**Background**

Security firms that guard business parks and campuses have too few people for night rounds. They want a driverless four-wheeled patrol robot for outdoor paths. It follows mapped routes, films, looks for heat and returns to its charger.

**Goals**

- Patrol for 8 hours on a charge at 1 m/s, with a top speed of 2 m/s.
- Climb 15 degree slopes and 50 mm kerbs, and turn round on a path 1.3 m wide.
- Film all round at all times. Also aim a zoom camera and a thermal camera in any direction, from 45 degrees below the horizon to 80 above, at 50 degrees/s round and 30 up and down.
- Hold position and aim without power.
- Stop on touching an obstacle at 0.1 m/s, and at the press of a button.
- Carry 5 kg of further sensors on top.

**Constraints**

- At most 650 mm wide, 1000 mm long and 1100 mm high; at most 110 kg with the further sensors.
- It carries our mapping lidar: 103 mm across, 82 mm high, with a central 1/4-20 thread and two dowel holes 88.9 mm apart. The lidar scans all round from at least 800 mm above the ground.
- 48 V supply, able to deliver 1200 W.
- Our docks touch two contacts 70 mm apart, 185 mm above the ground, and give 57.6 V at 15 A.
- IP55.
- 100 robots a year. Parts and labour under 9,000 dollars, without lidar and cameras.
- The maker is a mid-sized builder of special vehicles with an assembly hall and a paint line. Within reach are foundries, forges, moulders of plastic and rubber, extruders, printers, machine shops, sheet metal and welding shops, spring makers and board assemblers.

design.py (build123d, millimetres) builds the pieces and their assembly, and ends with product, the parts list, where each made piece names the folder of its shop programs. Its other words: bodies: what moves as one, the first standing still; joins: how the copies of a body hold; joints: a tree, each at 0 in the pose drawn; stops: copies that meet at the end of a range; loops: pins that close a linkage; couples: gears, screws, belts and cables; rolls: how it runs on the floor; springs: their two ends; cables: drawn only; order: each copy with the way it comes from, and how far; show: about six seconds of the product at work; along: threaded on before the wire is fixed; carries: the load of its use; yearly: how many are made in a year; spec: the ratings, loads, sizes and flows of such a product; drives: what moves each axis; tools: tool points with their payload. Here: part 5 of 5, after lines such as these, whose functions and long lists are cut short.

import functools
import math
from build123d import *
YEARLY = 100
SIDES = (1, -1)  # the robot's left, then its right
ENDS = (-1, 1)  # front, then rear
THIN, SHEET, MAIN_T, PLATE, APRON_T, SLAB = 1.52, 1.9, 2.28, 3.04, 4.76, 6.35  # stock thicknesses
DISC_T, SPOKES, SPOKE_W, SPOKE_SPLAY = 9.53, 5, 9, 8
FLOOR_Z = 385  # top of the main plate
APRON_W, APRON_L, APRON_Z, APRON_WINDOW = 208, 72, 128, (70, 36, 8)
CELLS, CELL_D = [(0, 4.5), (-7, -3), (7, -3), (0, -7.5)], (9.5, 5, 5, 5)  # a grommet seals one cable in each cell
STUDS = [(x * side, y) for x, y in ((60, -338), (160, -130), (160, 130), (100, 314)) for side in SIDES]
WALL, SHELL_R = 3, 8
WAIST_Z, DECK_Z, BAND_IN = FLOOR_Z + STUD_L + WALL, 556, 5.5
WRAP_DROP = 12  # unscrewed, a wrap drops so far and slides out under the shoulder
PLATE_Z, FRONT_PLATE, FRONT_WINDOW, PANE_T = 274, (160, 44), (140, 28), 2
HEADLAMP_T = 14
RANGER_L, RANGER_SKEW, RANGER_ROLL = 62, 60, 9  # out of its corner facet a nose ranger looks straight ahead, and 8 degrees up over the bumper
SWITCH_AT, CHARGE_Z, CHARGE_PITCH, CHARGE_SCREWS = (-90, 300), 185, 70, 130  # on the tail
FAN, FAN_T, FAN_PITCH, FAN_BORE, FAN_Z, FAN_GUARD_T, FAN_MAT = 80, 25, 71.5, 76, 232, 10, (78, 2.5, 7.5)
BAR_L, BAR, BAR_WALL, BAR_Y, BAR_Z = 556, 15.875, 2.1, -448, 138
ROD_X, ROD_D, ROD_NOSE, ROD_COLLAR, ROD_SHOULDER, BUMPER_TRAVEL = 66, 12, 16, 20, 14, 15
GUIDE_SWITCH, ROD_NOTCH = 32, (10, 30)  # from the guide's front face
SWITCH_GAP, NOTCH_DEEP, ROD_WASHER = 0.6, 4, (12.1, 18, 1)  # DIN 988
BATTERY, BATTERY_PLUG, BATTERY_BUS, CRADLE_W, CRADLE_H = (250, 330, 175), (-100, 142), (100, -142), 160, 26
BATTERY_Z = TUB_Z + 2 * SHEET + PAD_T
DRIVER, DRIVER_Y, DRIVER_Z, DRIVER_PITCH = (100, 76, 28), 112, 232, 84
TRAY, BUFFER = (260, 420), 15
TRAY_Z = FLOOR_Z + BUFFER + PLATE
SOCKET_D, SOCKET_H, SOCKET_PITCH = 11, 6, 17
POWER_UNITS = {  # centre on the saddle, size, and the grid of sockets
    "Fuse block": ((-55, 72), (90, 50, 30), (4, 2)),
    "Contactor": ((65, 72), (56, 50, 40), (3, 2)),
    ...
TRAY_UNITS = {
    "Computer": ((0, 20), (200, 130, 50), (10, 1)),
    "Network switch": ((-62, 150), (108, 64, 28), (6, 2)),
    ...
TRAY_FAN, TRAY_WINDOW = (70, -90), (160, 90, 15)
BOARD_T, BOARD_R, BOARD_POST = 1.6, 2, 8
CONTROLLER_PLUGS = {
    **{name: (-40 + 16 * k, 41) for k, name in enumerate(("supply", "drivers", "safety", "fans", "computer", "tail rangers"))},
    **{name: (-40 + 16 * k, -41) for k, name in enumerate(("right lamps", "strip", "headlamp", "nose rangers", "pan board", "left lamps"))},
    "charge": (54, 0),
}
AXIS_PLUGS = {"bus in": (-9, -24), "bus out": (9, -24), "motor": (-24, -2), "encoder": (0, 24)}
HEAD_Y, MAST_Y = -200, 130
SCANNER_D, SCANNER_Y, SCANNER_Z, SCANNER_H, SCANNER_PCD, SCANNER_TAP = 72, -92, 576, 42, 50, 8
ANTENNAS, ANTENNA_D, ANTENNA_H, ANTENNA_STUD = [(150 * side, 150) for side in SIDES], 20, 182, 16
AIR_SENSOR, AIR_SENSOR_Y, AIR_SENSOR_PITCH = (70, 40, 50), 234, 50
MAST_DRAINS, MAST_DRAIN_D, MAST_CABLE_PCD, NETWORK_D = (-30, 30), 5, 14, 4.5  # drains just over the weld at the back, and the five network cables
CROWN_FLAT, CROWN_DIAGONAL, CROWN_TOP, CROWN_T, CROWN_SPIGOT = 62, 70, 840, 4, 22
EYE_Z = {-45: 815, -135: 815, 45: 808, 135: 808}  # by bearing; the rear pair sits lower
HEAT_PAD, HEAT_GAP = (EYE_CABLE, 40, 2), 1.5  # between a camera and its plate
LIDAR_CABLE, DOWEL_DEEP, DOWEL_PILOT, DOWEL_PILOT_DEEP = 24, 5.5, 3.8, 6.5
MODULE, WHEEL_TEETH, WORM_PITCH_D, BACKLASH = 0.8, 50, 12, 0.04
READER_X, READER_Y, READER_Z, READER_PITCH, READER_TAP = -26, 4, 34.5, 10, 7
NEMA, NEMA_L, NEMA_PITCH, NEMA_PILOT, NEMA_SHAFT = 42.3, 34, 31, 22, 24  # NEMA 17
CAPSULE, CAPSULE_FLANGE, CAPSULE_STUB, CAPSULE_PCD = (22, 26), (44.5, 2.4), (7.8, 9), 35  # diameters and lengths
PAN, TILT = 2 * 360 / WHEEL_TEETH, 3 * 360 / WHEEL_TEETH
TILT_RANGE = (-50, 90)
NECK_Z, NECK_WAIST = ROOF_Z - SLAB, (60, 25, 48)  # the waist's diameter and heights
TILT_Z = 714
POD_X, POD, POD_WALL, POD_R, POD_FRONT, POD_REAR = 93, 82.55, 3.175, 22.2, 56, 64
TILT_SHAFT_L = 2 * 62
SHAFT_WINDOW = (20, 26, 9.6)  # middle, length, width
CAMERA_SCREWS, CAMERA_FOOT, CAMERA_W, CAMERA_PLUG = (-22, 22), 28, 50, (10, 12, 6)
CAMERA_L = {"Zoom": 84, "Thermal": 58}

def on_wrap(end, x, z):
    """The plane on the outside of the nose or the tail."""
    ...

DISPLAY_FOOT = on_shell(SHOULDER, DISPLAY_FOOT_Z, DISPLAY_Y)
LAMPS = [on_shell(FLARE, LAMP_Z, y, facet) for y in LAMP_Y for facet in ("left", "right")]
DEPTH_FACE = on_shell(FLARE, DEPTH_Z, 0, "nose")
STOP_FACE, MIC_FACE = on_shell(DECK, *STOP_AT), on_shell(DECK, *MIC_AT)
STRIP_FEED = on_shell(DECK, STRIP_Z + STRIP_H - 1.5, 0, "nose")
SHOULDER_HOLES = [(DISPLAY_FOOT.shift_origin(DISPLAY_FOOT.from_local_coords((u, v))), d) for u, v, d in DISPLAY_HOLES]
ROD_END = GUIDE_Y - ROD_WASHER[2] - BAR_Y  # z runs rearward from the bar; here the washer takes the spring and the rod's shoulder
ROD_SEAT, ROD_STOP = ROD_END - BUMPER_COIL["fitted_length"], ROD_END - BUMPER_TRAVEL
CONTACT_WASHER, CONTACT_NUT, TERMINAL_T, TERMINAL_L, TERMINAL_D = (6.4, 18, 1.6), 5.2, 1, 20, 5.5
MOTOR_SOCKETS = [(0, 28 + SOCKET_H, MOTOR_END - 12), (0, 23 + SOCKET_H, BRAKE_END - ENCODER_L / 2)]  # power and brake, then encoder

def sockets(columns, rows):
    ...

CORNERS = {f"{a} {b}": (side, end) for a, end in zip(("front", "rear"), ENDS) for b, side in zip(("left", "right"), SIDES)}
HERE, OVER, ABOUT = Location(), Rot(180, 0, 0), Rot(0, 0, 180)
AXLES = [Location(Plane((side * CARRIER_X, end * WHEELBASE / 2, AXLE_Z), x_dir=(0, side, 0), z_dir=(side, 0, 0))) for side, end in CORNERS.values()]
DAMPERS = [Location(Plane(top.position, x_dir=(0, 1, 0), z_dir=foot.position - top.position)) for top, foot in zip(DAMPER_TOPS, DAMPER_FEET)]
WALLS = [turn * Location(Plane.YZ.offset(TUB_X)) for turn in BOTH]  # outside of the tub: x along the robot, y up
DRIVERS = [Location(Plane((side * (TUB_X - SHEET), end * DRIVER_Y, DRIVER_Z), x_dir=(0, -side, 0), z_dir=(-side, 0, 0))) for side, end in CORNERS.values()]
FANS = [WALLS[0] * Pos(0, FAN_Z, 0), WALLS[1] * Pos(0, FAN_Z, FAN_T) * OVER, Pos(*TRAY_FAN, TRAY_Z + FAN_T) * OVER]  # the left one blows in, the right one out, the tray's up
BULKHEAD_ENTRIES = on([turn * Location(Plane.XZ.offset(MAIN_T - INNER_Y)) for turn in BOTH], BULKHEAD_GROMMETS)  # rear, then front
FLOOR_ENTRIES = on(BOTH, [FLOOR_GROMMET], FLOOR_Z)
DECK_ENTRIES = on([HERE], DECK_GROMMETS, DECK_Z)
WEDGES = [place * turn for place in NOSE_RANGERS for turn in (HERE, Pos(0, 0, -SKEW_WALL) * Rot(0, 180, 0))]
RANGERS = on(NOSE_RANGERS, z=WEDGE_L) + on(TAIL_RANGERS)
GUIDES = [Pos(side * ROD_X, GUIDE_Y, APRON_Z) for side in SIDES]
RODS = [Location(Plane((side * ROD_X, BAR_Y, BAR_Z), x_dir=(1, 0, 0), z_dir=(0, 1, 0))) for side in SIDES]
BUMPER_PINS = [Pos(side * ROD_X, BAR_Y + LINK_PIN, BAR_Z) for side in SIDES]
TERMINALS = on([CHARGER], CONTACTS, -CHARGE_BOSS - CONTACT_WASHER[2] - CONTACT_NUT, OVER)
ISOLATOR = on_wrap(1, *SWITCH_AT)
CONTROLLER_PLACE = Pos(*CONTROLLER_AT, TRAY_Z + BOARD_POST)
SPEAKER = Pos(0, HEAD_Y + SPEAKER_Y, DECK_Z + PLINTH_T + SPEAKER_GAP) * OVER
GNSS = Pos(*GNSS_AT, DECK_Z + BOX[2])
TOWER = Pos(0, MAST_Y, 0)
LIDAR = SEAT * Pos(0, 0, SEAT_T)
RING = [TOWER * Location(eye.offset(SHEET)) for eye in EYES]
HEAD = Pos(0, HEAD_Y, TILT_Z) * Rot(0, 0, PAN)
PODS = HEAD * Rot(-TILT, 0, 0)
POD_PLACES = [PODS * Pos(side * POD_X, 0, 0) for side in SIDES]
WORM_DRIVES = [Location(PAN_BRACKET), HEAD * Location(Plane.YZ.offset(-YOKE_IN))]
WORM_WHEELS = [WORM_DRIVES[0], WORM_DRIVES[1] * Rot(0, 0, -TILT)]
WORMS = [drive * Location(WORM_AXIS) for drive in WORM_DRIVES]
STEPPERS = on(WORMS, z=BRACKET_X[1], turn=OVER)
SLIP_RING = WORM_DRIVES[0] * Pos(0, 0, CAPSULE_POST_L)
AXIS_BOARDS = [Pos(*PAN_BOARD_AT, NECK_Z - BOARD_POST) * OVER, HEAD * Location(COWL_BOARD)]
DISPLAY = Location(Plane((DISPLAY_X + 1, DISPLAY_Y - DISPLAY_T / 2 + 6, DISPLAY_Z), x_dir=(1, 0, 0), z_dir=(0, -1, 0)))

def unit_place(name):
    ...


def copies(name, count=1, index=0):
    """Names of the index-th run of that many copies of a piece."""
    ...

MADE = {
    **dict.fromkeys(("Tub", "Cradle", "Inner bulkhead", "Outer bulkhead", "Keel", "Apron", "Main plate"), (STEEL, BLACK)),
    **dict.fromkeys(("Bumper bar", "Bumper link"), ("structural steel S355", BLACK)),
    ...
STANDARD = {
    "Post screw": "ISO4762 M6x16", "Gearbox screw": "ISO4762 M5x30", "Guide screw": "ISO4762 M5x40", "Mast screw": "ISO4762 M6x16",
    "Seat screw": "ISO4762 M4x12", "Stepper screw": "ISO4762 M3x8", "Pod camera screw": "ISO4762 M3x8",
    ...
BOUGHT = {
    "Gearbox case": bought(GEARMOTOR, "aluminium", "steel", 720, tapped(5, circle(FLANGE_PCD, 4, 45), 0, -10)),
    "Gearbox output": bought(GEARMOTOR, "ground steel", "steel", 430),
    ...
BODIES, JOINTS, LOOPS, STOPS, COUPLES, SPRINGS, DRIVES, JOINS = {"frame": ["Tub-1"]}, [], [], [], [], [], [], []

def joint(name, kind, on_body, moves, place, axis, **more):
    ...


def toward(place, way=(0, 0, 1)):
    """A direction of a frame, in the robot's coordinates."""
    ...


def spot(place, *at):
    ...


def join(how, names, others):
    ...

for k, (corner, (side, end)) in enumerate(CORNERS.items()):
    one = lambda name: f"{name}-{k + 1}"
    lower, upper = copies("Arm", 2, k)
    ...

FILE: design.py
BODIES |= {
    "bumper": ["Bumper bar-1", "Bumper link-1", "Bumper face-1", *copies("Bar plug", 2)],
    "head": [
        "Yoke-1", "Pan cap-1", "Pan spindle-1", "Wheel hub-1", "Tolerance ring-1", "Worm wheel-1", "Wheel set screw-1", "Encoder ring-1", "Ring set screw-1",
        "Slip ring rotor-1", "Rotor coupling-1", "Cable bush-1", *copies("Bracket dowel", 2, 1),
        "Worm bracket-2", "Worm bearing outer-2", "Stepper-2", "Encoder reader-2", "Axis board-2",
        *copies("Pan bearing inner", 2), *copies("Tilt bearing outer", 2), *copies("Yoke screw", 4),
        *copies("Tilt bracket screw", 4), *copies("Stepper screw", 4, 1), *copies("Reader screw", 2, 1),
        *copies("Cowl", 2), *copies("Cowl screw", 8), *copies("Tilt board screw", 4),
    ],
    "pods": [
        "Tilt shaft-1", "Wheel hub-2", "Tolerance ring-2", "Worm wheel-2", "Tilt stop screw-1", "Encoder ring-2", "Ring set screw-2", "Zoom camera-1",
        "Thermal camera-1", "Zoom window-1", "Thermal window-1",
        *(copy for name in ("Tilt bearing inner", "Tilt circlip", "Pod hub", "Pod set screw", "Pod tube", "Pod bezel", "Pod lid", "Heat block", "Pod pad") for copy in copies(name, 2)),
        *copies("Pod hub screw", 6), *copies("Lid screw", 4), *copies("Pod camera screw", 4), *copies("Pod gasket", 4),
    ],
}
# Near a thing that the scanners see, the robot creeps at 0.1 m/s; from there it stops in 7 of the 9 mm that a rod has left behind its switching point.
for k, (name, rod) in enumerate(zip(("left rod", "right rod"), RODS)):
    one = lambda name: f"{name}-{k + 1}"
    BODIES[name] = list(map(one, ("Bumper rod", "Rod circlip", "Bumper pin")))
    joint(name, "slide", "frame", name, rod, toward(rod), range=[0, BUMPER_TRAVEL])
    STOPS += [{"joint": name, "at": at, "between": list(map(one, pair))} for at, pair in ((0, ("Rod circlip", "Bumper guide")), (BUMPER_TRAVEL, ("Bumper rod", "Rod washer")))]
    SPRINGS.append({"copy": one("Bumper spring"), "from": [name, spot(rod, 0, 0, ROD_SEAT)], "to": ["frame", spot(rod, 0, 0, ROD_END)]})
    join("press", [one("Bumper pin")], one("Bumper rod"))
joint("bumper", "hinge", "left rod", "bumper", BUMPER_PINS[0], (0, 0, 1))  # the rods let it swing 6.5 degrees each way; it has no range here
LOOPS.append({"type": "slot", "between": ["bumper", "right rod"], "at": spot(BUMPER_PINS[1]), "axis": (0, 0, 1), "along": (1, 0, 0)})
BODIES |= {"isolator key": ["Isolator key-1"], "stop button": ["Stop button head-1"], **{f"fan {n}": [f"Fan rotor-{n}"] for n in (1, 2, 3)}}
joint("isolator", "hinge", "frame", "isolator key", Location(ISOLATOR), ISOLATOR.z_dir, range=[0, 180], holds_by=["Isolator key-1", "Isolator-1"])  # on, off, push
joint("stop button", "slide", "frame", "stop button", Location(STOP_FACE), -STOP_FACE.z_dir, range=[0, 4], holds_by=["Stop button head-1", "Stop button-1"])
STOPS.append({"joint": "stop button", "at": 4, "between": ["Stop button head-1", "Stop button-1"]})
for n, fan in enumerate(FANS, 1):
    joint(f"fan {n}", "hinge", "frame", f"fan {n}", fan, toward(fan))
joint("pan", "hinge", "frame", "head", HEAD, (0, 0, 1))
# Forced 5 to 8 degrees past either end of its range, the tilt hub's long set screw meets the bracket, before the cables pull tight.
joint("tilt", "hinge", "head", "pods", HEAD, toward(HEAD, (-1, 0, 0)), range=[limit - TILT for limit in TILT_RANGE])
for k, (axis, base, speed) in enumerate((("pan", "frame", 60), ("tilt", "head", 40))):
    one = lambda name: f"{name}-{k + 1}"
    BODIES[f"{axis} worm"] = list(map(one, ("Worm", "Worm set screw", "Worm washer", "Worm end screw", "Stepper rotor", "Worm bearing inner")))
    joint(f"{axis} worm", "hinge", base, f"{axis} worm", WORMS[k], toward(WORMS[k]))
    COUPLES.append({"follows": f"{axis} worm", "drive": axis, "ratio": WHEEL_TEETH, "between": [one("Worm"), one("Worm wheel")]})
    # half of 0.26 N m x 50 x 0.4 = 2.6 N m; the worm locks, so there is no brake. The backlash is 0.11 degrees.
    DRIVES.append({"joint": axis, "by": [one("Stepper"), one("Stepper rotor")], "rated": 2.6, "peak": 4, "speed": speed})
    join("glue", [one("Worm bearing outer")], one("Worm bracket"))
    join("press", copies("Bracket dowel", 2, k), one("Worm bracket"))
    join("press", [one("Wheel hub"), one("Worm wheel")], one("Tolerance ring"))

# The frame is MIG welded, the mast TIG welded; lamps, panes, the waist and the deck's fittings are bonded with foam tape or sealant.
# The bulkheads are welded against gauge blocks 0.4 longer than the pivots' sleeves, drilled in line, and masked where the sleeves bear; the screws draw them shut.
# The rings on the head's shafts take a retaining compound that a puller undoes, the worms' bearings a strong one.
# Every machine screw has a nylon locking patch, and sealant where it leads into the body; neither has a word here
# The cowls' edges and the pod hubs' faces are closed by a bead of liquid gasket that is left out
join("weld", ["Cradle-1", "Main plate-1", *copies("Inner bulkhead", 2)], "Tub-1")
join("weld", copies("Keel", 2) * 2 + copies("Apron", 2), copies("Inner bulkhead", 2) + copies("Outer bulkhead", 2) * 2)
join("weld", copies("Inner bulkhead", 2) + copies("Outer bulkhead", 2), "Main plate-1")
join("weld", copies("Pin nut", 12), ["Inner bulkhead-1"] * 4 + ["Inner bulkhead-2"] * 4 + ["Inner bulkhead-1"] * 2 + ["Inner bulkhead-2"] * 2)
join("weld", ["Mast tube-1", "Bumper link-1"], ["Mast foot-1", "Bumper bar-1"])
join("glue", copies("Battery pad", 4), ["Cradle-1", "Cradle-1", "Saddle-1", "Saddle-1"])
join("glue", copies("Filter", 2), copies("Side cover", 2))
join("glue", ["Front plate-1", "Headlamp-1"], "Nose-1")
join("glue", ["Depth window-1", "Depth camera-1", *copies("Blue lamp", 2), *copies("Red lamp", 2), "Shoulder-1"], "Flare-1")
join("glue", ["Rim seal-1"], "Main plate-1")
join("glue", copies("Heat pad", 4), copies("Camera plate", 4))
join("glue", copies("Heat block", 2) + copies("Pod pad", 2), ["Zoom camera-1", "Thermal camera-1", *copies("Heat block", 2)])
join("glue", ["Mast gasket-1", "Seat gasket-1"], "Crown-1")
join("glue", copies("Pod gasket", 4), ["Pod bezel-1", "Pod lid-1", "Pod bezel-2", "Pod lid-2"])
join("glue", ["Light strip-1", "Microphone-1", "Neck seal-1", "Band seal-1", "Plinth-1", "Mast foot-1"], "Deck-1")
join("glue", copies("Antenna rod", 2), copies("Antenna base", 2))  # bonded by the antenna's maker
join("glue", ["Hood-1", "Speaker-1"], "Plinth-1")
join("glue", ["Display-1", "Bumper face-1", "Zoom window-1", "Thermal window-1"], ["Display case-1", "Bumper bar-1", *copies("Pod bezel", 2)])
join("glue", copies("Pan bearing inner", 2), "Pan spindle-1")
join("glue", copies("Tilt bearing inner", 2), "Tilt shaft-1")
join("press", copies("Tub nut", 14), "Tub-1")  # clinch nuts: the sheet flows into their undercut
join("press", copies("Main plate nut", 20) + copies("Buffer nut", 4), "Main plate-1")
join("press", copies("Saddle nut", 16), "Saddle-1")
join("press", copies("Tray nut", 14), "Tray-1")
join("press", ["Mast bush-1", "Cable bush-2", "Drain valve-1"], ["Mast foot-1", "Display plate-1", "Tub-1"])
join("press", copies("Grommet", 6), ["Inner bulkhead-2"] * 3 + ["Inner bulkhead-1"] * 3)
join("press", copies("Floor grommet", 2) + copies("Deck grommet", 3), ["Main plate-1"] * 2 + ["Deck-1"] * 3)
join("press", copies("Cable seal", 5), ["Crown-1"] * 4 + ["Lidar seat-1"])
join("press", copies("Bar plug", 2), "Bumper bar-1")  # plugs and cable bushes hold by ribs that aren't drawn
join("press", copies("Lidar dowel", 2), "Lidar seat-1")
join("press", ["Pan seal-1", *copies("Pan bearing outer", 2)], "Neck-1")
join("press", copies("Tilt bearing outer", 2), "Yoke-1")
join("press", ["Pan cap-1", "Cable bush-1", "Rotor coupling-1"], "Pan spindle-1")  # the cap on a knurl
join("press", ["Slip ring rotor-1"], "Rotor coupling-1")


# Order of assembly

UP, DOWN, FRONT, REAR, LEFT, RIGHT = (0, 0, 1), (0, 0, -1), (0, -1, 0), (0, 1, 0), (1, 0, 0), (-1, 0, 0)
INWARD = (0, 0, -1)  # against a frame's z


def step(names, way=None, travel=40):
    names = [names] if isinstance(names, str) else list(names)
    return {"put": names, **({"from": list(way), "travel": travel} if way else {})}


def group(name, *steps):
    return {"group": name, "steps": list(steps)}


def module(name, *items):
    """A group whose own groups are built before it."""
    return [*(item for item in items if "group" in item), group(name, *(item for item in items if "group" not in item))]


def flip(way):
    return [-v for v in way]


def frame_steps():
    yield step("Tub-1")
    yield from (step(copies("Tub nut", 6, k), way, 10) for k, way in enumerate((RIGHT, LEFT)))
    yield step(copies("Tub nut", 2, 6), UP, 10)
    yield step("Cradle-1", UP, 300)
    for k, way in enumerate((FRONT, REAR)):
        yield from (step(f"{name}-{k + 1}", way, 100) for name in ("Inner bulkhead", "Keel", "Outer bulkhead", "Apron"))
        yield step(copies("Pin nut", 4, k) + copies("Pin nut", 2, 4 + k), flip(way), 20)
    nuts = copies("Main plate nut", 20)
    yield group("main plate", step("Main plate-1"), step(nuts[:12], UP), step(nuts[12:] + copies("Buffer nut", 4), DOWN))
    yield step("@main plate", UP)
    yield from (step(copies("Grommet", 3, k), way, 20) for k, way in enumerate((FRONT, REAR)))
    yield step("Drain valve-1", DOWN)
    yield step([*copies("Floor grommet", 2), *copies("Post", 4)], UP)
    yield step(copies("Post screw", 4), DOWN)


def corner_steps(k, corner, side, end):
    one = lambda name: f"{name}-{k + 1}"
    out, away = (side, 0, 0), (0, end, 0)
    races = list(zip(copies("Hub bearing outer", 2, k), copies("Hub bearing inner", 2, k)))
    bushes = lambda name, n: [step(bush, way, 20) for bush, way in zip(copies(name, 2, n), (away, flip(away)))]
    for n, arm in zip((2 * k, 2 * k + 1), ("lower", "upper")):
        yield group(f"{corner} {arm} arm", step(f"Arm-{n + 1}"), *bushes("Arm bush", n), step(f"Pivot sleeve-{n + 1}", away, 110))
    yield group(
        f"{corner} strut", step([one("Damper body"), one("Damper rod")]), step(one("Damper spring"), toward(DAMPERS[k]), 120),
        step(one("Spring cup"), toward(DAMPERS[k], (0, -1, 0))), *bushes("Eye reducer", k),
        step(f"Pivot sleeve-{9 + k}", away, 110), *(step(spacer, way) for spacer, way in zip(copies("Eye spacer", 2, k), (away, flip(away)))),
    )
    yield group(
        f"{corner} corner",
        step(one("Carrier")), *bushes("Carrier bush", 2 * k), *bushes("Carrier bush", 2 * k + 1),
        step(races[0], out, 50), step(one("Bearing spacer"), out), step(one("Inner spacer"), out),
        step(races[1], out), step(one("Bore circlip"), out), step(one("Hub seal"), out),
        step(one("Hub shaft"), out, 60), step(one("Hub circlip"), flip(out)),
        step(map(one, ("Gearbox case", "Gearbox output", "Motor stator", "Motor rotor", "Motor brake", "Motor encoder")), flip(out), 50),
        step(copies("Gearbox screw", 4, k), out, 80),
        step(f"@{corner} lower arm", flip(out), 60), step(f"Fork pin-{2 * k + 1}", away, 80),
        step(f"@{corner} strut", UP, 120), step(f"Fork pin-{9 + k}", away, 80),
        step(f"@{corner} upper arm", flip(out), 110), step(f"Fork pin-{2 * k + 2}", away, 80),
    )
    yield step(f"@{corner} corner", out, 220)
    yield step((f"Frame pin-{n}" for n in (2 * k + 1, 2 * k + 2, 9 + k)), away, 120)


def wheel_steps(k, corner, side, end):
    one, out = lambda name: f"{name}-{k + 1}", (side, 0, 0)
    yield group(
        f"{corner} wheel", step(one("Rim")), step(map(one, ("Tyre", "Inner tube", "Valve")), out, 70),
        step(one("Spoked disc"), out), step(copies("Rim screw", SPOKES, k), out),
    )
    yield step(f"@{corner} wheel", out, 80)
    yield step([*copies("Wheel screw", SPOKES, k), one("Hub plug")], out)


def worm_drive(k):
    """The worm's set screw is tightened last, so that the motor's bearings take no thrust."""
    one, along, up = lambda name: f"{name}-{k + 1}", toward(WORMS[k]), toward(WORM_DRIVES[k])
    yield group(
        f"worm drive {k + 1}", step(one("Worm bracket")), step([one("Worm bearing outer"), one("Worm bearing inner")], along, 65), step(one("Worm"), along, 65),
        step(one("Worm washer"), flip(along)), step(one("Worm end screw"), flip(along)), step([one("Stepper"), one("Stepper rotor")], along),
        step(copies("Stepper screw", 4, k), flip(along), 12), step(one("Worm set screw"), up),
        step(one("Encoder reader"), up), step(copies("Reader screw", 2, k), up),
    )
    yield group(
        f"wheel {k + 1}", step(one("Wheel hub")), *(step(one(name), up) for name in ("Tolerance ring", "Worm wheel", "Encoder ring")),
        step(one("Ring set screw"), toward(WORM_WHEELS[k], (0, 1, 0)), 10),
    )


def shell_steps():
    yield step([*copies("Shell standoff", len(STUDS)), "Rim seal-1"], UP)
    lamps = [step(name, lamp.z_dir) for name, lamp in zip(copies("Blue lamp", 2) + copies("Red lamp", 2), LAMPS)]
    yield group(
        "shells", step("Shoulder-1"), step("Display case-1", DISPLAY_FOOT.z_dir), step("Display plate-1", -DISPLAY_FOOT.z_dir),
        step([*copies("Display screw", 2), "Cable bush-2"], -DISPLAY_FOOT.z_dir), step("Display-1", FRONT),
        step("Flare-1", UP), *lamps, step("Depth window-1", DEPTH_FACE.z_dir), step("Depth camera-1", -DEPTH_FACE.z_dir),
    )
    yield step("@shells", UP, 200)
    yield step(copies("Waist screw", len(STUDS)), UP)


def electric_steps():
    """All of it but the side fans and some screws goes in, and comes out again, through the open top."""
    for k, (side, end) in enumerate(CORNERS.values()):
        yield {"put": [f"Motor driver-{k + 1}"], "path": [[-side * 60, 0, 0], [0, 0, 380]]}
    for k, side in enumerate(SIDES):
        yield step(copies("Driver screw", 4, k), (side, 0, 0))
        yield step([f"Fan frame-{k + 1}", f"Fan rotor-{k + 1}"], (side, 0, 0), 60)
        yield step([f"Fan guard-{k + 1}", f"Fan mat-{k + 1}"], (side, 0, 0))
        yield step(copies("Fan screw", 4, k), (side, 0, 0))
    yield step(copies("Battery pad", 2), UP, 450)
    yield step("Battery-1", UP, 450)
    nuts = copies("Saddle nut", 16)
    yield group(
        "power saddle", step("Saddle-1"), step(nuts[:4], UP, 10),
        step(nuts[4:] + copies("Battery pad", 2, 1), DOWN, 200), step((f"{name}-1" for name in POWER_UNITS), UP),
        step(copies("Saddle unit screw", 12), UP),
    )
    yield step("@power saddle", UP, 450)
    yield step(copies("Saddle screw", 4), DOWN)
    yield group(
        "computer tray", step("Tray-1"), step(copies("Tray nut", 14), DOWN),
        step([*(f"{name}-1" for name in TRAY_UNITS), *copies("Board standoff", 4)], UP),
        step(copies("Tray unit screw", 10), UP), step(["Fan frame-3", "Fan rotor-3"], UP), step(copies("Tray fan screw", 4), UP),
        step("Controller board-1", UP), step(copies("Board screw", 4), UP),
    )
    yield step(copies("Tray buffer", 4), UP)
    yield step("@computer tray", UP, 200)
    yield step(copies("Tray screw", 4), UP)


def roof_steps():
    sideways = toward(WORM_DRIVES[0], (0, 1, 0))
    yield from worm_drive(0)
    yield group(
        "neck", step("Neck-1"), step(["Pan bearing outer-1", "Pan bearing inner-1"], DOWN),
        step(["Pan bearing outer-2", "Pan bearing inner-2"], UP), step("Pan seal-1", UP),
    )
    yield group("spindle", step("Pan cap-1"), step("Pan spindle-1", UP, 170), step("Cable bush-1", UP), step("Rotor coupling-1", DOWN))
    yield group("slip ring", step("Slip ring plate-1"), step(["Slip ring-1", "Slip ring rotor-1"], UP), step(copies("Slip ring screw", 3), UP))
    yield from (
        step("Roof-1"), step("@worm drive 1", DOWN), step(copies("Bracket dowel", 2), UP), step(copies("Pan bracket screw", 4), UP),
        step("@neck", UP), step(copies("Neck screw", 3), DOWN, 60),
        step("@wheel 1", sideways, 60), step("@spindle", UP, 160), step("Wheel set screw-1", sideways, 10),
        step(copies("Slip ring standoff", 2), DOWN), step("@slip ring", DOWN), step(copies("Slip ring plate screw", 2), DOWN),
        step(copies("Board standoff", 4, 1), DOWN), step("Axis board-1", DOWN), step(copies("Board screw", 4, 1), DOWN),
    )


def cover_steps():
    """The covers go on after the top, and each comes off with the shells and the top in place."""
    for k in range(2):
        one = lambda name: f"{name}-{k + 1}"
        yield group(
            f"slide {k + 1}", step(one("Bumper rod")), step(one("Bumper spring"), REAR, 90), step(one("Rod washer"), REAR, 60), step(one("Bumper guide"), REAR, 60),
            step(one("Rod circlip"), REAR), step(one("Bumper switch"), UP), step(one("Switch nut"), UP),
        )
        yield step(f"@slide {k + 1}", FRONT, 80)
    yield step(copies("Guide washer", 4), UP)
    yield step(copies("Guide screw", 4), UP)
    ranger = lambda k: (step(f"Ranger-{k + 1}", toward(RANGERS[k]), 70), step(f"Ranger nut-{k + 1}", toward(RANGERS[k], INWARD), 70))
    seats = [step(name, toward(place)) for name, place in zip(copies("Ranger seat", 4), WEDGES)]
    yield group("nose", step("Nose-1"), step("Front plate-1", FRONT), step("Headlamp-1", REAR), *seats[:2], *ranger(0), *seats[2:], *ranger(1))
    yield group(
        "tail", step("Tail-1"), *ranger(2), *ranger(3), step("Charge block-1", REAR), step(copies("Charge block screw", 2), FRONT), step(copies("Charge contact", 2), REAR),
        *(step(names, FRONT) for names in (copies("Contact washer", 2), copies("Contact nut", 2), copies("Ring terminal", 2), copies("Contact nut", 2, 1))),
        step(["Isolator-1", "Isolator key-1"], FRONT), step("Isolator nut-1", REAR),
    )
    for name, end in zip(("@nose", "@tail"), ENDS):
        yield {"put": [name], "path": [[0, 0, -WRAP_DROP], [0, end * 450, 0]]}
    yield step(copies("Wrap screw", 16), DOWN)
    yield group("bumper", step("Bumper bar-1"), step("Bumper link-1", REAR), step("Bumper face-1", FRONT), step("Bar plug-1", LEFT), step("Bar plug-2", RIGHT))
    yield step("@bumper", FRONT)
    yield step(copies("Bumper pin", 2), UP)
    for k, side in enumerate(SIDES):
        yield group(f"side cover {k + 1}", step(f"Side cover-{k + 1}"), step(f"Filter-{k + 1}", (-side, 0, 0), 100))
        yield {"put": [f"@side cover {k + 1}"], "path": [[side * 25, 0, 0], [0, 0, -4], [side * 90, 0, 0]]}
        yield step(copies("Cover screw", 2, k), (side, 0, 0), 15)
    yield step(copies("Cover screw", 2, 2), DOWN)


def deck_steps():
    yield group("hood", step("Plinth-1"), step("Speaker-1", UP), step("Hood-1", UP, 70))
    yield group("sensor box", step("Sensor box-1"), step(["Satellite stem-1", "Satellite dome-1"], UP), step("Panel nut-4", DOWN, 120))
    yield group(
        "deck", step("Deck-1"), step("Band seal-1", DOWN), step("Light strip-1", FRONT, 170),
        step(["Stop button-1", "Stop button head-1"], STOP_FACE.z_dir), step("Panel nut-1", -STOP_FACE.z_dir),
        step("Microphone-1", MIC_FACE.z_dir),
        step([*copies("Deck grommet", 3), "Neck seal-1", "Air sensor-1"], UP), step(copies("Air sensor screw", 2), DOWN),
        step(["@hood", "@sensor box"], UP, 70), step(copies("Fitting screw", 8), DOWN),
    )
    yield step("@deck", UP, 180)
    yield step(copies("Deck sleeve", 12), UP)
    yield step(copies("Top washer", 4, 1), UP)
    yield step(copies("Sensor hole screw", 4), UP)
    yield step("Scanner-1", UP)
    yield step(copies("Scanner screw", 3), DOWN)
    yield from (step([f"Antenna base-{n}", f"Antenna rod-{n}"], UP) for n in (1, 2))
    yield step(["Panel nut-2", "Panel nut-3"], DOWN)


def head_steps():
    left, right, front, rear = (toward(HEAD, way) for way in (LEFT, RIGHT, FRONT, REAR))
    ahead, behind, under = (toward(PODS, way) for way in (FRONT, REAR, DOWN))
    yield from worm_drive(1)
    yield group("yoke", step("Yoke-1"), *(step([f"Tilt bearing outer-{n}", f"Tilt bearing inner-{n}"], left, 110) for n in (1, 2)))
    yield step("@yoke", UP)
    yield step(copies("Yoke screw", 4), UP)
    yield step("@worm drive 2", UP, 100)
    yield step(copies("Bracket dowel", 2, 1), right)
    yield step(copies("Tilt bracket screw", 4), right)
    yield step("@wheel 2", UP, 70)
    yield group("tilt shaft", step("Tilt shaft-1"), step("Tilt circlip-1", left))
    yield step("@tilt shaft", left, 130)
    yield step("Tilt circlip-2", right)
    yield step("Tilt stop screw-1", toward(PODS), 20)
    yield group("front cowl", step("Cowl-1"), step("Axis board-2", rear, 80), step(copies("Tilt board screw", 4), rear))
    yield step("@front cowl", front, 80)
    yield step("Cowl-2", rear, 80)
    yield step(copies("Cowl screw", 4), left)
    yield step(copies("Cowl screw", 4, 1), right)
    for k, (camera, out) in enumerate((("Zoom", left), ("Thermal", right))):
        one = lambda name: f"{name}-{k + 1}"
        yield group(
            f"pod {k + 1}", step(one("Pod tube")),
            {"put": [one("Pod hub")], "path": [[15 * v for v in out], [100 * v for v in behind]]},
            step(copies("Pod hub screw", 3, k), flip(out)),
        )
        yield step(f"@pod {k + 1}", out)
        yield step(one("Pod set screw"), behind, 70)
        yield group(
            f"camera {k + 1}", step(one("Pod bezel")), step(f"Pod gasket-{2 * k + 1}", behind, 130), step(f"{camera} camera-1", behind, 130),
            step(copies("Pod camera screw", 2, k), under), step(f"{camera} window-1", ahead), step(one("Heat block"), out), step(one("Pod pad"), out),
        )
        yield step(f"@camera {k + 1}", ahead, 130)
        # The camera slides past its lead, which lies beside it and is plugged in from the open back.
        yield group(f"lid {k + 1}", step(one("Pod lid")), step(f"Pod gasket-{2 * k + 2}", ahead))
        yield step(f"@lid {k + 1}", behind)
        yield step(copies("Lid screw", 2, k), behind)


def mast_steps():
    yield group("mast", step("Mast foot-1"), step("Mast tube-1", UP), step("Mast bush-1", UP, 220))
    yield step("@mast", UP)
    yield step(copies("Mast screw", 4), UP)
    yield group(
        "lidar", step("Lidar seat-1"), step([*copies("Lidar dowel", 2), "Cable seal-5"], UP), step(["Lidar base-1", "Lidar window-1"], UP), step("Lidar screw-1", DOWN),
    )
    for k, eye in enumerate(RING):
        yield group(
            f"eye {k + 1}", step(f"Camera housing-{k + 1}"),
            step([f"Ring camera-{k + 1}", f"Lamp ring-{k + 1}"], toward(eye, INWARD), 70),
            *(step(name, toward(eye, (side, 0, 0)), 15) for name, side in zip(copies("Ring camera screw", 2, k), SIDES)),
        )
    eyes = [
        s
        for k, eye in enumerate(RING) for s in (
            step(f"Cable seal-{k + 1}", toward(eye)), step(f"Camera plate-{k + 1}", toward(eye)), step(f"Heat pad-{k + 1}", toward(eye)),
            step(f"@eye {k + 1}", toward(eye)), step(copies("Housing screw", 2, k), toward(eye), 70),
        )
    ]
    yield group("crown", step("Crown-1"), step("Mast gasket-1", DOWN), step("Seat gasket-1", UP), step("@lidar", UP), step(copies("Seat screw", 4), DOWN), *eyes)
    yield step("@crown", UP)
    yield from (step(copies("Crown screw", 2, k), way) for k, way in enumerate((FRONT, REAR)))


ORDER = [
    *frame_steps(),
    *(s for k, (corner, place) in enumerate(CORNERS.items()) for s in corner_steps(k, corner, *place)),
    *shell_steps(),
    *electric_steps(),
    *module("top", *roof_steps(), *deck_steps(), *head_steps(), *mast_steps()),
    step("@top", UP, 120),
    step(copies("Top washer", 4), UP),
    step(copies("Top screw", 4), UP),
    *cover_steps(),
    *(s for k, (corner, place) in enumerate(CORNERS.items()) for s in wheel_steps(k, corner, *place)),
]


# Wiring: each cable carries all the cores of its part and ends in keyed plugs, all
# Each cable has a grommet's cell or a plug's hole to itself, and is tied down on each side of it; those to the top, the nose and the tail have 300 mm of spare loop. Ties and loops aren't drawn
#
# Rail           source                                       current
# 48 V           battery, slow 40 A fuse, isolator            29 A with all at rated load, 55 A for the seconds of the wheels' peak; 6 mm2
# 48 V drives    contactor, four outlets of 15 A              6 A a wheel, 12.5 A at peak; 2.5 mm2
# 24 V           7.5 A outlet, 1 mm2, converter of 8 A        5.3 A at most: controller, lamps, fans, rangers, relays, coils, and the next three rails
# 24 V brakes    contacts of the safety relay                 1.4 A to lift the four brakes, 0.35 A to hold them
# 24 V head      contacts of the safety relay                 0.85 A: both axis boards and steppers
# 24 V buffer    brake battery, charged at 0.3 A              lifts the brakes for an hour, with the key at "push"
# 12 V           7.5 A outlet, 1 mm2, converter of 10 A       7 A: computer 35 W, network switch and its PoE loads 50 W
# charge         two contacts, 20 A inlet, diode and relay    15 A at 57.6 V; 2.5 mm2; the diode keeps the contacts dead off the dock
#
# On patrol at 1 m/s: 12 V rail 85 W, 24 V rail 80 W with the brakes held open and the head moving half the time, the converters' loss 18 W,
# wheels and drivers 42 W with turns. That is 225 W; 51.2 V x 45 Ah, less a tenth to reach the dock, last 9.2 hours.
#
# Part                              driver or input                                    cable
# wheel motor and its brake         its motor driver, U V W and brake switch           3 x 1.5 + 2 x 0.5 mm2, 7 across
# wheel encoder                     its motor driver                                   8 x 0.14 mm2, screened
# motor drivers, battery's board    controller board, CAN, in a chain                  one twisted pair
# motor drivers' stop line          safety relay                                       7 x 0.25 mm2: torque off and forward enable on two channels, brake supply, push, 0 V
# contactor                         safety relay, coil and mirror contact              4 x 0.25 mm2
# stop button, bumper switches      safety relay, a two-channel input each             4 x 0.25 mm2
# key's third position              safety relay, push input                           2 x 0.5 mm2
# brake battery                     safety relay, charge and push supply               3 x 0.5 mm2
# charge relay, dock signal         controller board, a MOSFET and a 60 V input        4 x 0.14 mm2
# pan and tilt stepper              its axis board, A4988 set to 1 A                   4 x 0.25 mm2
# pan and tilt encoder              its axis board, SPI                                6 x 0.14 mm2
# axis boards                       controller board, 24 V head and CAN, in a chain    4 x 0.25 mm2, over four circuits of the slip ring
# fans, lamps, strip, headlamp      controller board, a MOSFET for each use            2 x 0.25 mm2
# rangers                           controller board, counter inputs                   3 x 0.25 mm2
# lidar, mast cameras, router, recorder    network switch, PoE                         slim Cat 5e with RJ45 plugs, which pass the 16 mm holes
# zoom and thermal camera           network switch, PoE, over the slip ring            the slip ring's own two-pair leads, 3 across; their 7 x 4.5 plugs pass both hollow shafts
# scanner, depth camera, air sensor, inertial unit, display, microphone    computer    USB or audio lead
# speaker                           computer, audio amplifier                          2 x 0.25 mm2
# antennas, satellite receiver      router                                             coaxial lead
#
# Stop button    The relay turns the drivers' torque off, and opens the brakes' supply, the head's supply and the contactor. The springs close the brakes, at any speed.
# Bumper         The relay turns the torque off and opens the brakes' supply. After a second at rest it gives both back, but no forward enable while a switch is open: the robot backs off.
# Key at "push"  The battery is cut off, and the brake battery lifts the brakes, whatever the stop button, the bumper and the fuses do.
# Dock           The controller closes the charge relay when it sees the dock's voltage and the battery's board allows it.

MAINS, FEED, BUS, LEAD, FINE = 9, 7, 4.5, 3.5, 3  # outer diameters
BEND = 4  # radius of a bend in cable diameters, where there is room
CABLES = []


def cable(d, start, *route, finish="black rubber"):
    """Straight runs and round corners from one end to the other. A body's name in the route hands the cable on to that body."""
    body, corners = "frame", []
    for item in [*start, *route[:-1], *reversed(route[-1])]:
        if isinstance(item, str):
            body = item
        else:
            corners.append((body, Vector(item)))
    runs = [b - a for (_, a), (_, b) in zip(corners, corners[1:])]
    wanted = [0, *(BEND * d * math.tan(math.radians(a.get_angle(b) / 2)) for a, b in zip(runs, runs[1:])), 0]
    room = [min(1, (run.length - 0.5) / max(a + b, 1e-6)) for run, a, b in zip(runs, wanted, wanted[1:])]
    through = [(*corners[0], runs[0])]
    for k, (body, corner) in enumerate(corners[1:-1]):
        reach = wanted[k + 1] * min(room[k : k + 2])
        through += [(body, corner - runs[k].normalized() * reach, runs[k]), (body, corner + runs[k + 1].normalized() * reach, runs[k + 1])]
    through.append((*corners[-1], runs[-1]))
    CABLES.append({"d": d, "finish": finish, "through": [[body, list(at), list(way.normalized())] for body, at, way in through]})


def up(place, level):
    """A cable's end that leaves upright, as far as that height."""
    return [spot(place), (*spot(place)[:2], level)]


def off(place, depth, length):
    """A cable's end that leaves a part's back, along its axis."""
    place = place if isinstance(place, Location) else Location(place)
    return [spot(place, 0, 0, -depth), spot(place, 0, 0, -depth - length)]


def port(name, k, level):
    _, size, plugs = {**POWER_UNITS, **TRAY_UNITS}[name]
    return up(unit_place(name) * Pos(*sockets(*plugs)[k], size[2] + SOCKET_H), level)


def driver_port(k, n, level):
    """The sockets count from the bulkhead: encoder, motor, supply, stop line, and two of the bus."""
    side, end = list(CORNERS.values())[k]
    return up(DRIVERS[k] * Pos(side * end * (n - 2.5) * SOCKET_PITCH, DRIVER[1] / 2 + SOCKET_H, DRIVER[2] / 2), level)


def plug(name, level, shift=0):
    return up(CONTROLLER_PLACE * Pos(*CONTROLLER_PLUGS[name], BOARD_T) * Pos(shift, 0, 0), level)


def axis_plug(k, name, length):
    return off(AXIS_BOARDS[k] * Pos(*AXIS_PLUGS[name], BOARD_T) * OVER, 0, length)


def past_tray(side, y, low, high):
    """Up through the gap beside the tray."""
    return [(side * (TRAY[0] / 2 + 4.5), y, z) for z in (low, high)]


def through(entry, cell, start, end):
    """Straight through a cell of a grommet, between two distances from its head."""
    return [spot(entry, *CELLS[cell], z) for z in (start, end)]


def through_floor(end, cell, low):
    """Up through a grommet in the main plate, and under the waist's flange."""
    below, (x, y, z) = through(FLOOR_ENTRIES[end < 0], cell, low - FLOOR_Z, 22)
    return [below, (x, y, z), (x, y - end * 50, z + 4)]


REAR_ENTRY, FRONT_ENTRY = BULKHEAD_ENTRIES[1], BULKHEAD_ENTRIES[4]

# Supply
cable(MAINS, up(Pos(*BATTERY_PLUG, BATTERY_Z + BATTERY[2] + 14), 376), port("Fuse block", 4, 376), finish="red rubber")
cable(
    MAINS, port("Fuse block", 6, 384), *through(REAR_ENTRY, 0, 34, -160), (-30, 364, SWITCH_AT[1]), [spot(Location(ISOLATOR), -21, 0, -17)], finish="red rubber",
)
cable(MAINS, port("Fuse block", 3, 382), port("Contactor", 1, 382), finish="red rubber")

for n, cell, terminal, finish in ((5, 1, TERMINALS[0], "red rubber"), (7, 2, TERMINALS[1], "black rubber")):
    cable(BUS, port("Fuse block", n, 360), *through(REAR_ENTRY, cell, 50, -125), up(terminal * Pos(0, -TERMINAL_L, TERMINAL_D / 2), 250), finish=finish)
cable(BUS, port("Fuse block", 1, 392), port("Converter 24 V", 1, 392))
cable(BUS, port("Fuse block", 2, 395), port("Converter 12 V", 0, 395))
cable(BUS, port("Converter 24 V", 0, 358), *past_tray(-1, -62, 358, 436), plug("supply", 436))
cable(BUS, port("Converter 24 V", 2, 362), port("Safety relay", 2, 362))
cable(BUS, port("Converter 12 V", 1, 358), *past_tray(1, 16, 358, 486), port("Computer", 9, 486))
cable(BUS, port("Converter 12 V", 2, 358), *past_tray(1, -4, 358, 500), (20, 95, 500), port("Network switch", 5, 470))
cable(FINE, port("Fuse block", 0, 366), *past_tray(-1, 50, 366, 478), (-134.5, -125, 478), plug("charge", 478))

# Wheel drives
for k, (corner, (side, end)) in enumerate(CORNERS.items()):
    cable(FEED, port("Contactor", (2, 0, 5, 3)[k], 374), *[(10, 174, 374), (-130, 174, 374)] * (k == 3), *[(20, -110, 374)] * (k == 1), driver_port(k, 2, 374))
    entry = BULKHEAD_ENTRIES[3 * (end < 0) + 1 + side * end]
    for d, n, cell, bow, socket in ((FEED, 1, 0, 88, MOTOR_SOCKETS[0]), (LEAD, 0, 3, 78, MOTOR_SOCKETS[1])):
        motor, (inside, outside) = AXLES[k] * Pos(*socket), through(entry, cell, 33, -bow - MAIN_T)
        cable(d, driver_port(k, n, inside[2]), inside, outside, f"{corner} carrier", (spot(motor)[0], outside[1], 255), up(motor, 215))
cable(LEAD, driver_port(1, 4, 346), *past_tray(-1, -76, 346, 448), plug("drivers", 448))
cable(LEAD, driver_port(1, 5, 300), driver_port(3, 5, 300))
cable(LEAD, driver_port(3, 4, 312), (-130, 121, 312), (130, 121, 312), driver_port(2, 4, 312))
cable(LEAD, driver_port(2, 5, 300), driver_port(0, 5, 300))
cable(LEAD, driver_port(0, 4, 320), up(Pos(*BATTERY_BUS, BATTERY_Z + BATTERY[2] + SOCKET_H), 320))

# Stop circuit
for k, (n, level) in enumerate(((5, 366), (0, 364), (11, 366), (6, 362))):
    cable(BUS, port("Safety relay", n, level), driver_port(k, 3, level))
cable(LEAD, port("Safety relay", 8, 389), port("Contactor", 4, 389))
cable(LEAD, port("Safety relay", 10, 380), port("Brake battery", 0, 380))
cable(BUS, port("Safety relay", 1, 386), *past_tray(-1, -92, 386, 458), plug("safety", 458))
cable(LEAD, port("Safety relay", 9, 390), *past_tray(1, 40, 390, 478), off(STOP_FACE, 30, 16))
cable(
    FINE, port("Safety relay", 7, 356), (-12, 40, 356), (0, 110, 340), *through(REAR_ENTRY, 3, 60, -140), (-60, 340, 270),
    up(Location(ISOLATOR) * Pos(0, 0, -17) * Pos(0, -21, 0), 262),
)
for n, cell, guide in zip((4, 3), (1, 2), GUIDES):
    switch = guide * Pos(0, GUIDE_SWITCH, BAR_Z - APRON_Z + ROD_D / 2 + SWITCH_GAP + 30)
    outside, inside = through(FRONT_ENTRY, cell, -134, 150)
    cable(LEAD, up(switch, 250), outside, inside, (inside[0], -30, 360), port("Safety relay", n, 360))

# Fans, lamps and rangers
for side, wall in zip(SIDES, WALLS):
    cable(
        FINE, off(wall * Pos(0, FAN_Z + (FAN_BORE - FINE) / 2 - 0.1, 0), 0, 40), (side * 145, -40, 330),
        (side * 134.5, -106 - 4 * side, 345), *past_tray(side, -106 - 4 * side, 370, 472)[1:], plug("fans", 472, 4 * side),
    )
cable(FINE, up(Pos(TRAY_FAN[0] - FAN / 2 + 1, TRAY_FAN[1], TRAY_Z + FAN_T), 458), (-52, -108, 458), plug("fans", 458))
for k, lamp in enumerate(LAMPS):
    side, name = ((1, "left lamps"), (-1, "right lamps"))[k % 2]
    level, shift = (484, 2) if k < 2 else (490, -2)
    cable(FINE, off(lamp, 0, 25), (side * 170, -150, level), plug(name, level, side * shift))
cable(FINE, off(STRIP_FEED, 0, 30), (-84, -290, 480), plug("strip", 460))
cable(FINE, off(on_wrap(-1, -20, PLATE_Z), THIN + HEADLAMP_T, 48), *through_floor(-1, 3, 320), plug("headlamp", 450))
for k, ranger in enumerate(RANGERS):
    end, side = ENDS[k // 2], SIDES[k % 2]
    lane = [(-122 + 2 * side, 215, 480), (-122 + 2 * side, -40, 480 + 3 * side)] if end > 0 else []
    cable(
        FINE, off(ranger, RANGER_L, 14), (side * 120, end * 306, 200), (side * 120, end * 338, 240), *through_floor(end, 1 + (side == end), 290), *lane,
        plug("tail rangers", 480 + 3 * side, 2 * side) if lane else plug("nose rangers", 440, 2 * side),
    )

# Computer and network
cable(LEAD, plug("computer", 452), (-40, -52, 484), port("Computer", 2, 484))
cable(LEAD, port("Inertial unit", 0, 478), port("Computer", 7, 478))
cable(BUS, port("Computer", 0, 482), port("Network switch", 1, 482))
cable(BUS, port("Router", 0, 458), port("Network switch", 11, 458))
cable(BUS, port("Recorder", 0, 464), (96, -150, 470), (70, -60, 506), (-8, 80, 506), port("Network switch", 4, 480))
cable(LEAD, off(DEPTH_FACE, WALL + 22, 20), (40, -280, 440), (24, -130, 440), (24, -60, 450), (25.5, -54, 488), port("Computer", 6, 488))
cable(LEAD, through(DECK_ENTRIES[0], 3, SCANNER_Z - DECK_Z, -70), (30, -250, 486), (34, -100, 486), (20, -40, 494), port("Computer", 5, 494))
cable(FINE, [spot(SPEAKER, 14.5, 0, -13)], *through(DECK_ENTRIES[1], 2, spot(SPEAKER, 0, 0, -13)[2] - DECK_Z, -42), port("Computer", 4, 514))
cable(FINE, off(MIC_FACE, 12, 16), (110, -100, 514), port("Computer", 8, 514))
cable(
    FINE, [spot(DISPLAY, -8, 0, -FINE / 2 - 0.1), spot(DISPLAY, -28, 0, -FINE / 2 - 0.1)],
    *(spot(Location(SHOULDER_HOLES[2][0]), 0, 0, z) for z in (21, -14)), (128, 222, 404), (122, 215, 520), port("Computer", 3, 520),
)
cable(LEAD, [(-7, AIR_SENSOR_Y + AIR_SENSOR[1] / 2, DECK_Z + 30)], *through(DECK_ENTRIES[2], 1, 30, -30), (-60, 200, 526), port("Computer", 1, 526))
cable(LEAD, off(GNSS, 12, 30), *through(DECK_ENTRIES[2], 2, 30, -76), port("Router", 1, 480))
for n, at in zip((3, 2), ANTENNAS):
    cable(FINE, up(Pos(*at, DECK_Z - ANTENNA_STUD), 512), (at[0] / 2, 200, 490), port("Router", n, 470))

# Mast
for n, eye, (angle, z) in zip((6, 0, 8, 7), RING, EYE_Z.items()):
    x, y = spot(TOWER * Rot(0, 0, angle), MAST_CABLE_PCD / 2, 0, 0)[:2]
    cable(NETWORK_D, off(eye, -HEAT_GAP, HEAT_GAP + CROWN_DIAGONAL + SHEET - MAST_CABLE_PCD / 2), (x, y, 512), port("Network switch", n, 490))
cable(NETWORK_D, up(LIDAR * Pos(0, LIDAR_CABLE, 0), 815), (0, MAST_Y, 770), (0, MAST_Y, 496), port("Network switch", 9, 462))

# Head: the bus and the pods' two leads end on the slip ring, and go on from its rotor; the two loop into the tilt shaft
STATOR_END, ROTOR_END = CAPSULE[1], -CAPSULE_FLANGE[1] - CAPSULE_STUB[1]
ROTOR_Z = spot(SLIP_RING, 0, 0, ROTOR_END)[2] - TILT_Z
cable(BUS, plug("pan board", 456), axis_plug(0, "bus in", 81))
cable(LEAD, axis_plug(0, "motor", 57), off(STEPPERS[0] * Pos(0, NEMA / 2 + 4, 6 - NEMA_L) * Rot(90, 0, 0), 0, 16))
cable(FINE, axis_plug(0, "encoder", 28), (44, HEAD_Y + READER_X, NECK_Z - READER_Z - 3.5), [spot(WORM_DRIVES[0], READER_X, READER_Y + 11, READER_Z + 3.5)])
cable(LEAD, ["head", *axis_plug(1, "motor", 60)], spot(HEAD, 29, 55, -26), [spot(STEPPERS[1], 0, NEMA / 2 + 4, 6 - NEMA_L)])
cable(FINE, ["head", *axis_plug(1, "encoder", 14)], [spot(HEAD, 0, READER_X - 5, AXIS_PLUGS["encoder"][1] - 16)])
cable(BUS, axis_plug(0, "bus out", 88), (60, HEAD_Y, 448), up(SLIP_RING * Pos(0, 5, STATOR_END), 448))
cable(BUS, ["head", spot(HEAD, 0, -2.3, ROTOR_Z), spot(HEAD, 0, -2.3, -37)], axis_plug(1, "bus in", 18))
for n, side, camera in zip((3, 2), (-1, 1), ("Thermal", "Zoom")):
    cable(
        FINE, port("Network switch", n, 484 + 3 * side), (-50 - 3 * side, 60, 502), (-30 - 3 * side, -70, 500), (-12 - 3 * side, -135, 448),
        up(SLIP_RING * Pos(-3 * side, -4, STATOR_END), 448),
    )
    x, top, lane, back = SHAFT_WINDOW[0] - side * 9, 25.5, TILT_SHAFT_L / 2 + FINE, CAMERA_L[camera] / 2 + 8
    cable(
        FINE, ["head", *(spot(HEAD, -2 * side, 1.8, z) for z in (ROTOR_Z, -35))], spot(HEAD, x + 6, 33, -26), spot(HEAD, x, 36, top),
        "pods", *(spot(PODS, x, -2 * side, z) for z in (top, 0)), spot(PODS, side * lane, -4.5, 0), spot(PODS, side * lane, back, 0),
        [spot(PODS, side * (POD_X - CAMERA_PLUG[0] / 2), back, 0)],
    )

product = {
    "name": "Security patrol robot",
    "yearly": YEARLY,
    "pieces": {
        **{name: {"folder": name.lower().replace(" ", "_"), "material": material, "finish": finish} for name, (material, finish) in MADE.items()},
        **{name: {"bought": size} for name, size in STANDARD.items()},
        **BOUGHT,
    },
    "bodies": BODIES,
    "joins": JOINS,
    "joints": JOINTS,
    "loops": LOOPS,
    "stops": STOPS,
    "couples": COUPLES,
    "springs": SPRINGS,
    "drives": DRIVES,
    # The payloads are estimates: a heavier camera in a pod, and further sensors on the deck
    "tools": [{"on": "Zoom camera-1", "at": spot(POD_PLACES[0], 0, -POD_FRONT, 0), "payload_kg": 0.5}, {"on": "Roof-1", "at": [0, 0, DECK_Z], "payload_kg": 5}],
    "rolls": {"along": FRONT, "wheels": [[f"{corner} wheel", f"Tyre-{k + 1}"] for k, corner in enumerate(CORNERS)]},
    "carries": [{"on": ["Roof-1"], "newtons": 50}],
    "cables": CABLES,
    "order": ORDER,
    "show": [
        {"move": {"roll": 500, "pan": -PAN, "tilt": -TILT}, "seconds": 1.5},
        {"light": True, "move": {"pan": -110, "tilt": 50}, "seconds": 1.5},
        {"move": {"roll": 900, "pan": 90, "tilt": -45}, "seconds": 2},
        {"move": {"roll": 1200, "pan": 0, "tilt": 0}, "seconds": 1.2},
    ],
    "spec": {"grams": 94000, "size": [573, 874, 932], "volts": 48, "watts": 1200, "ip": 55, "run_hours": 8},
}
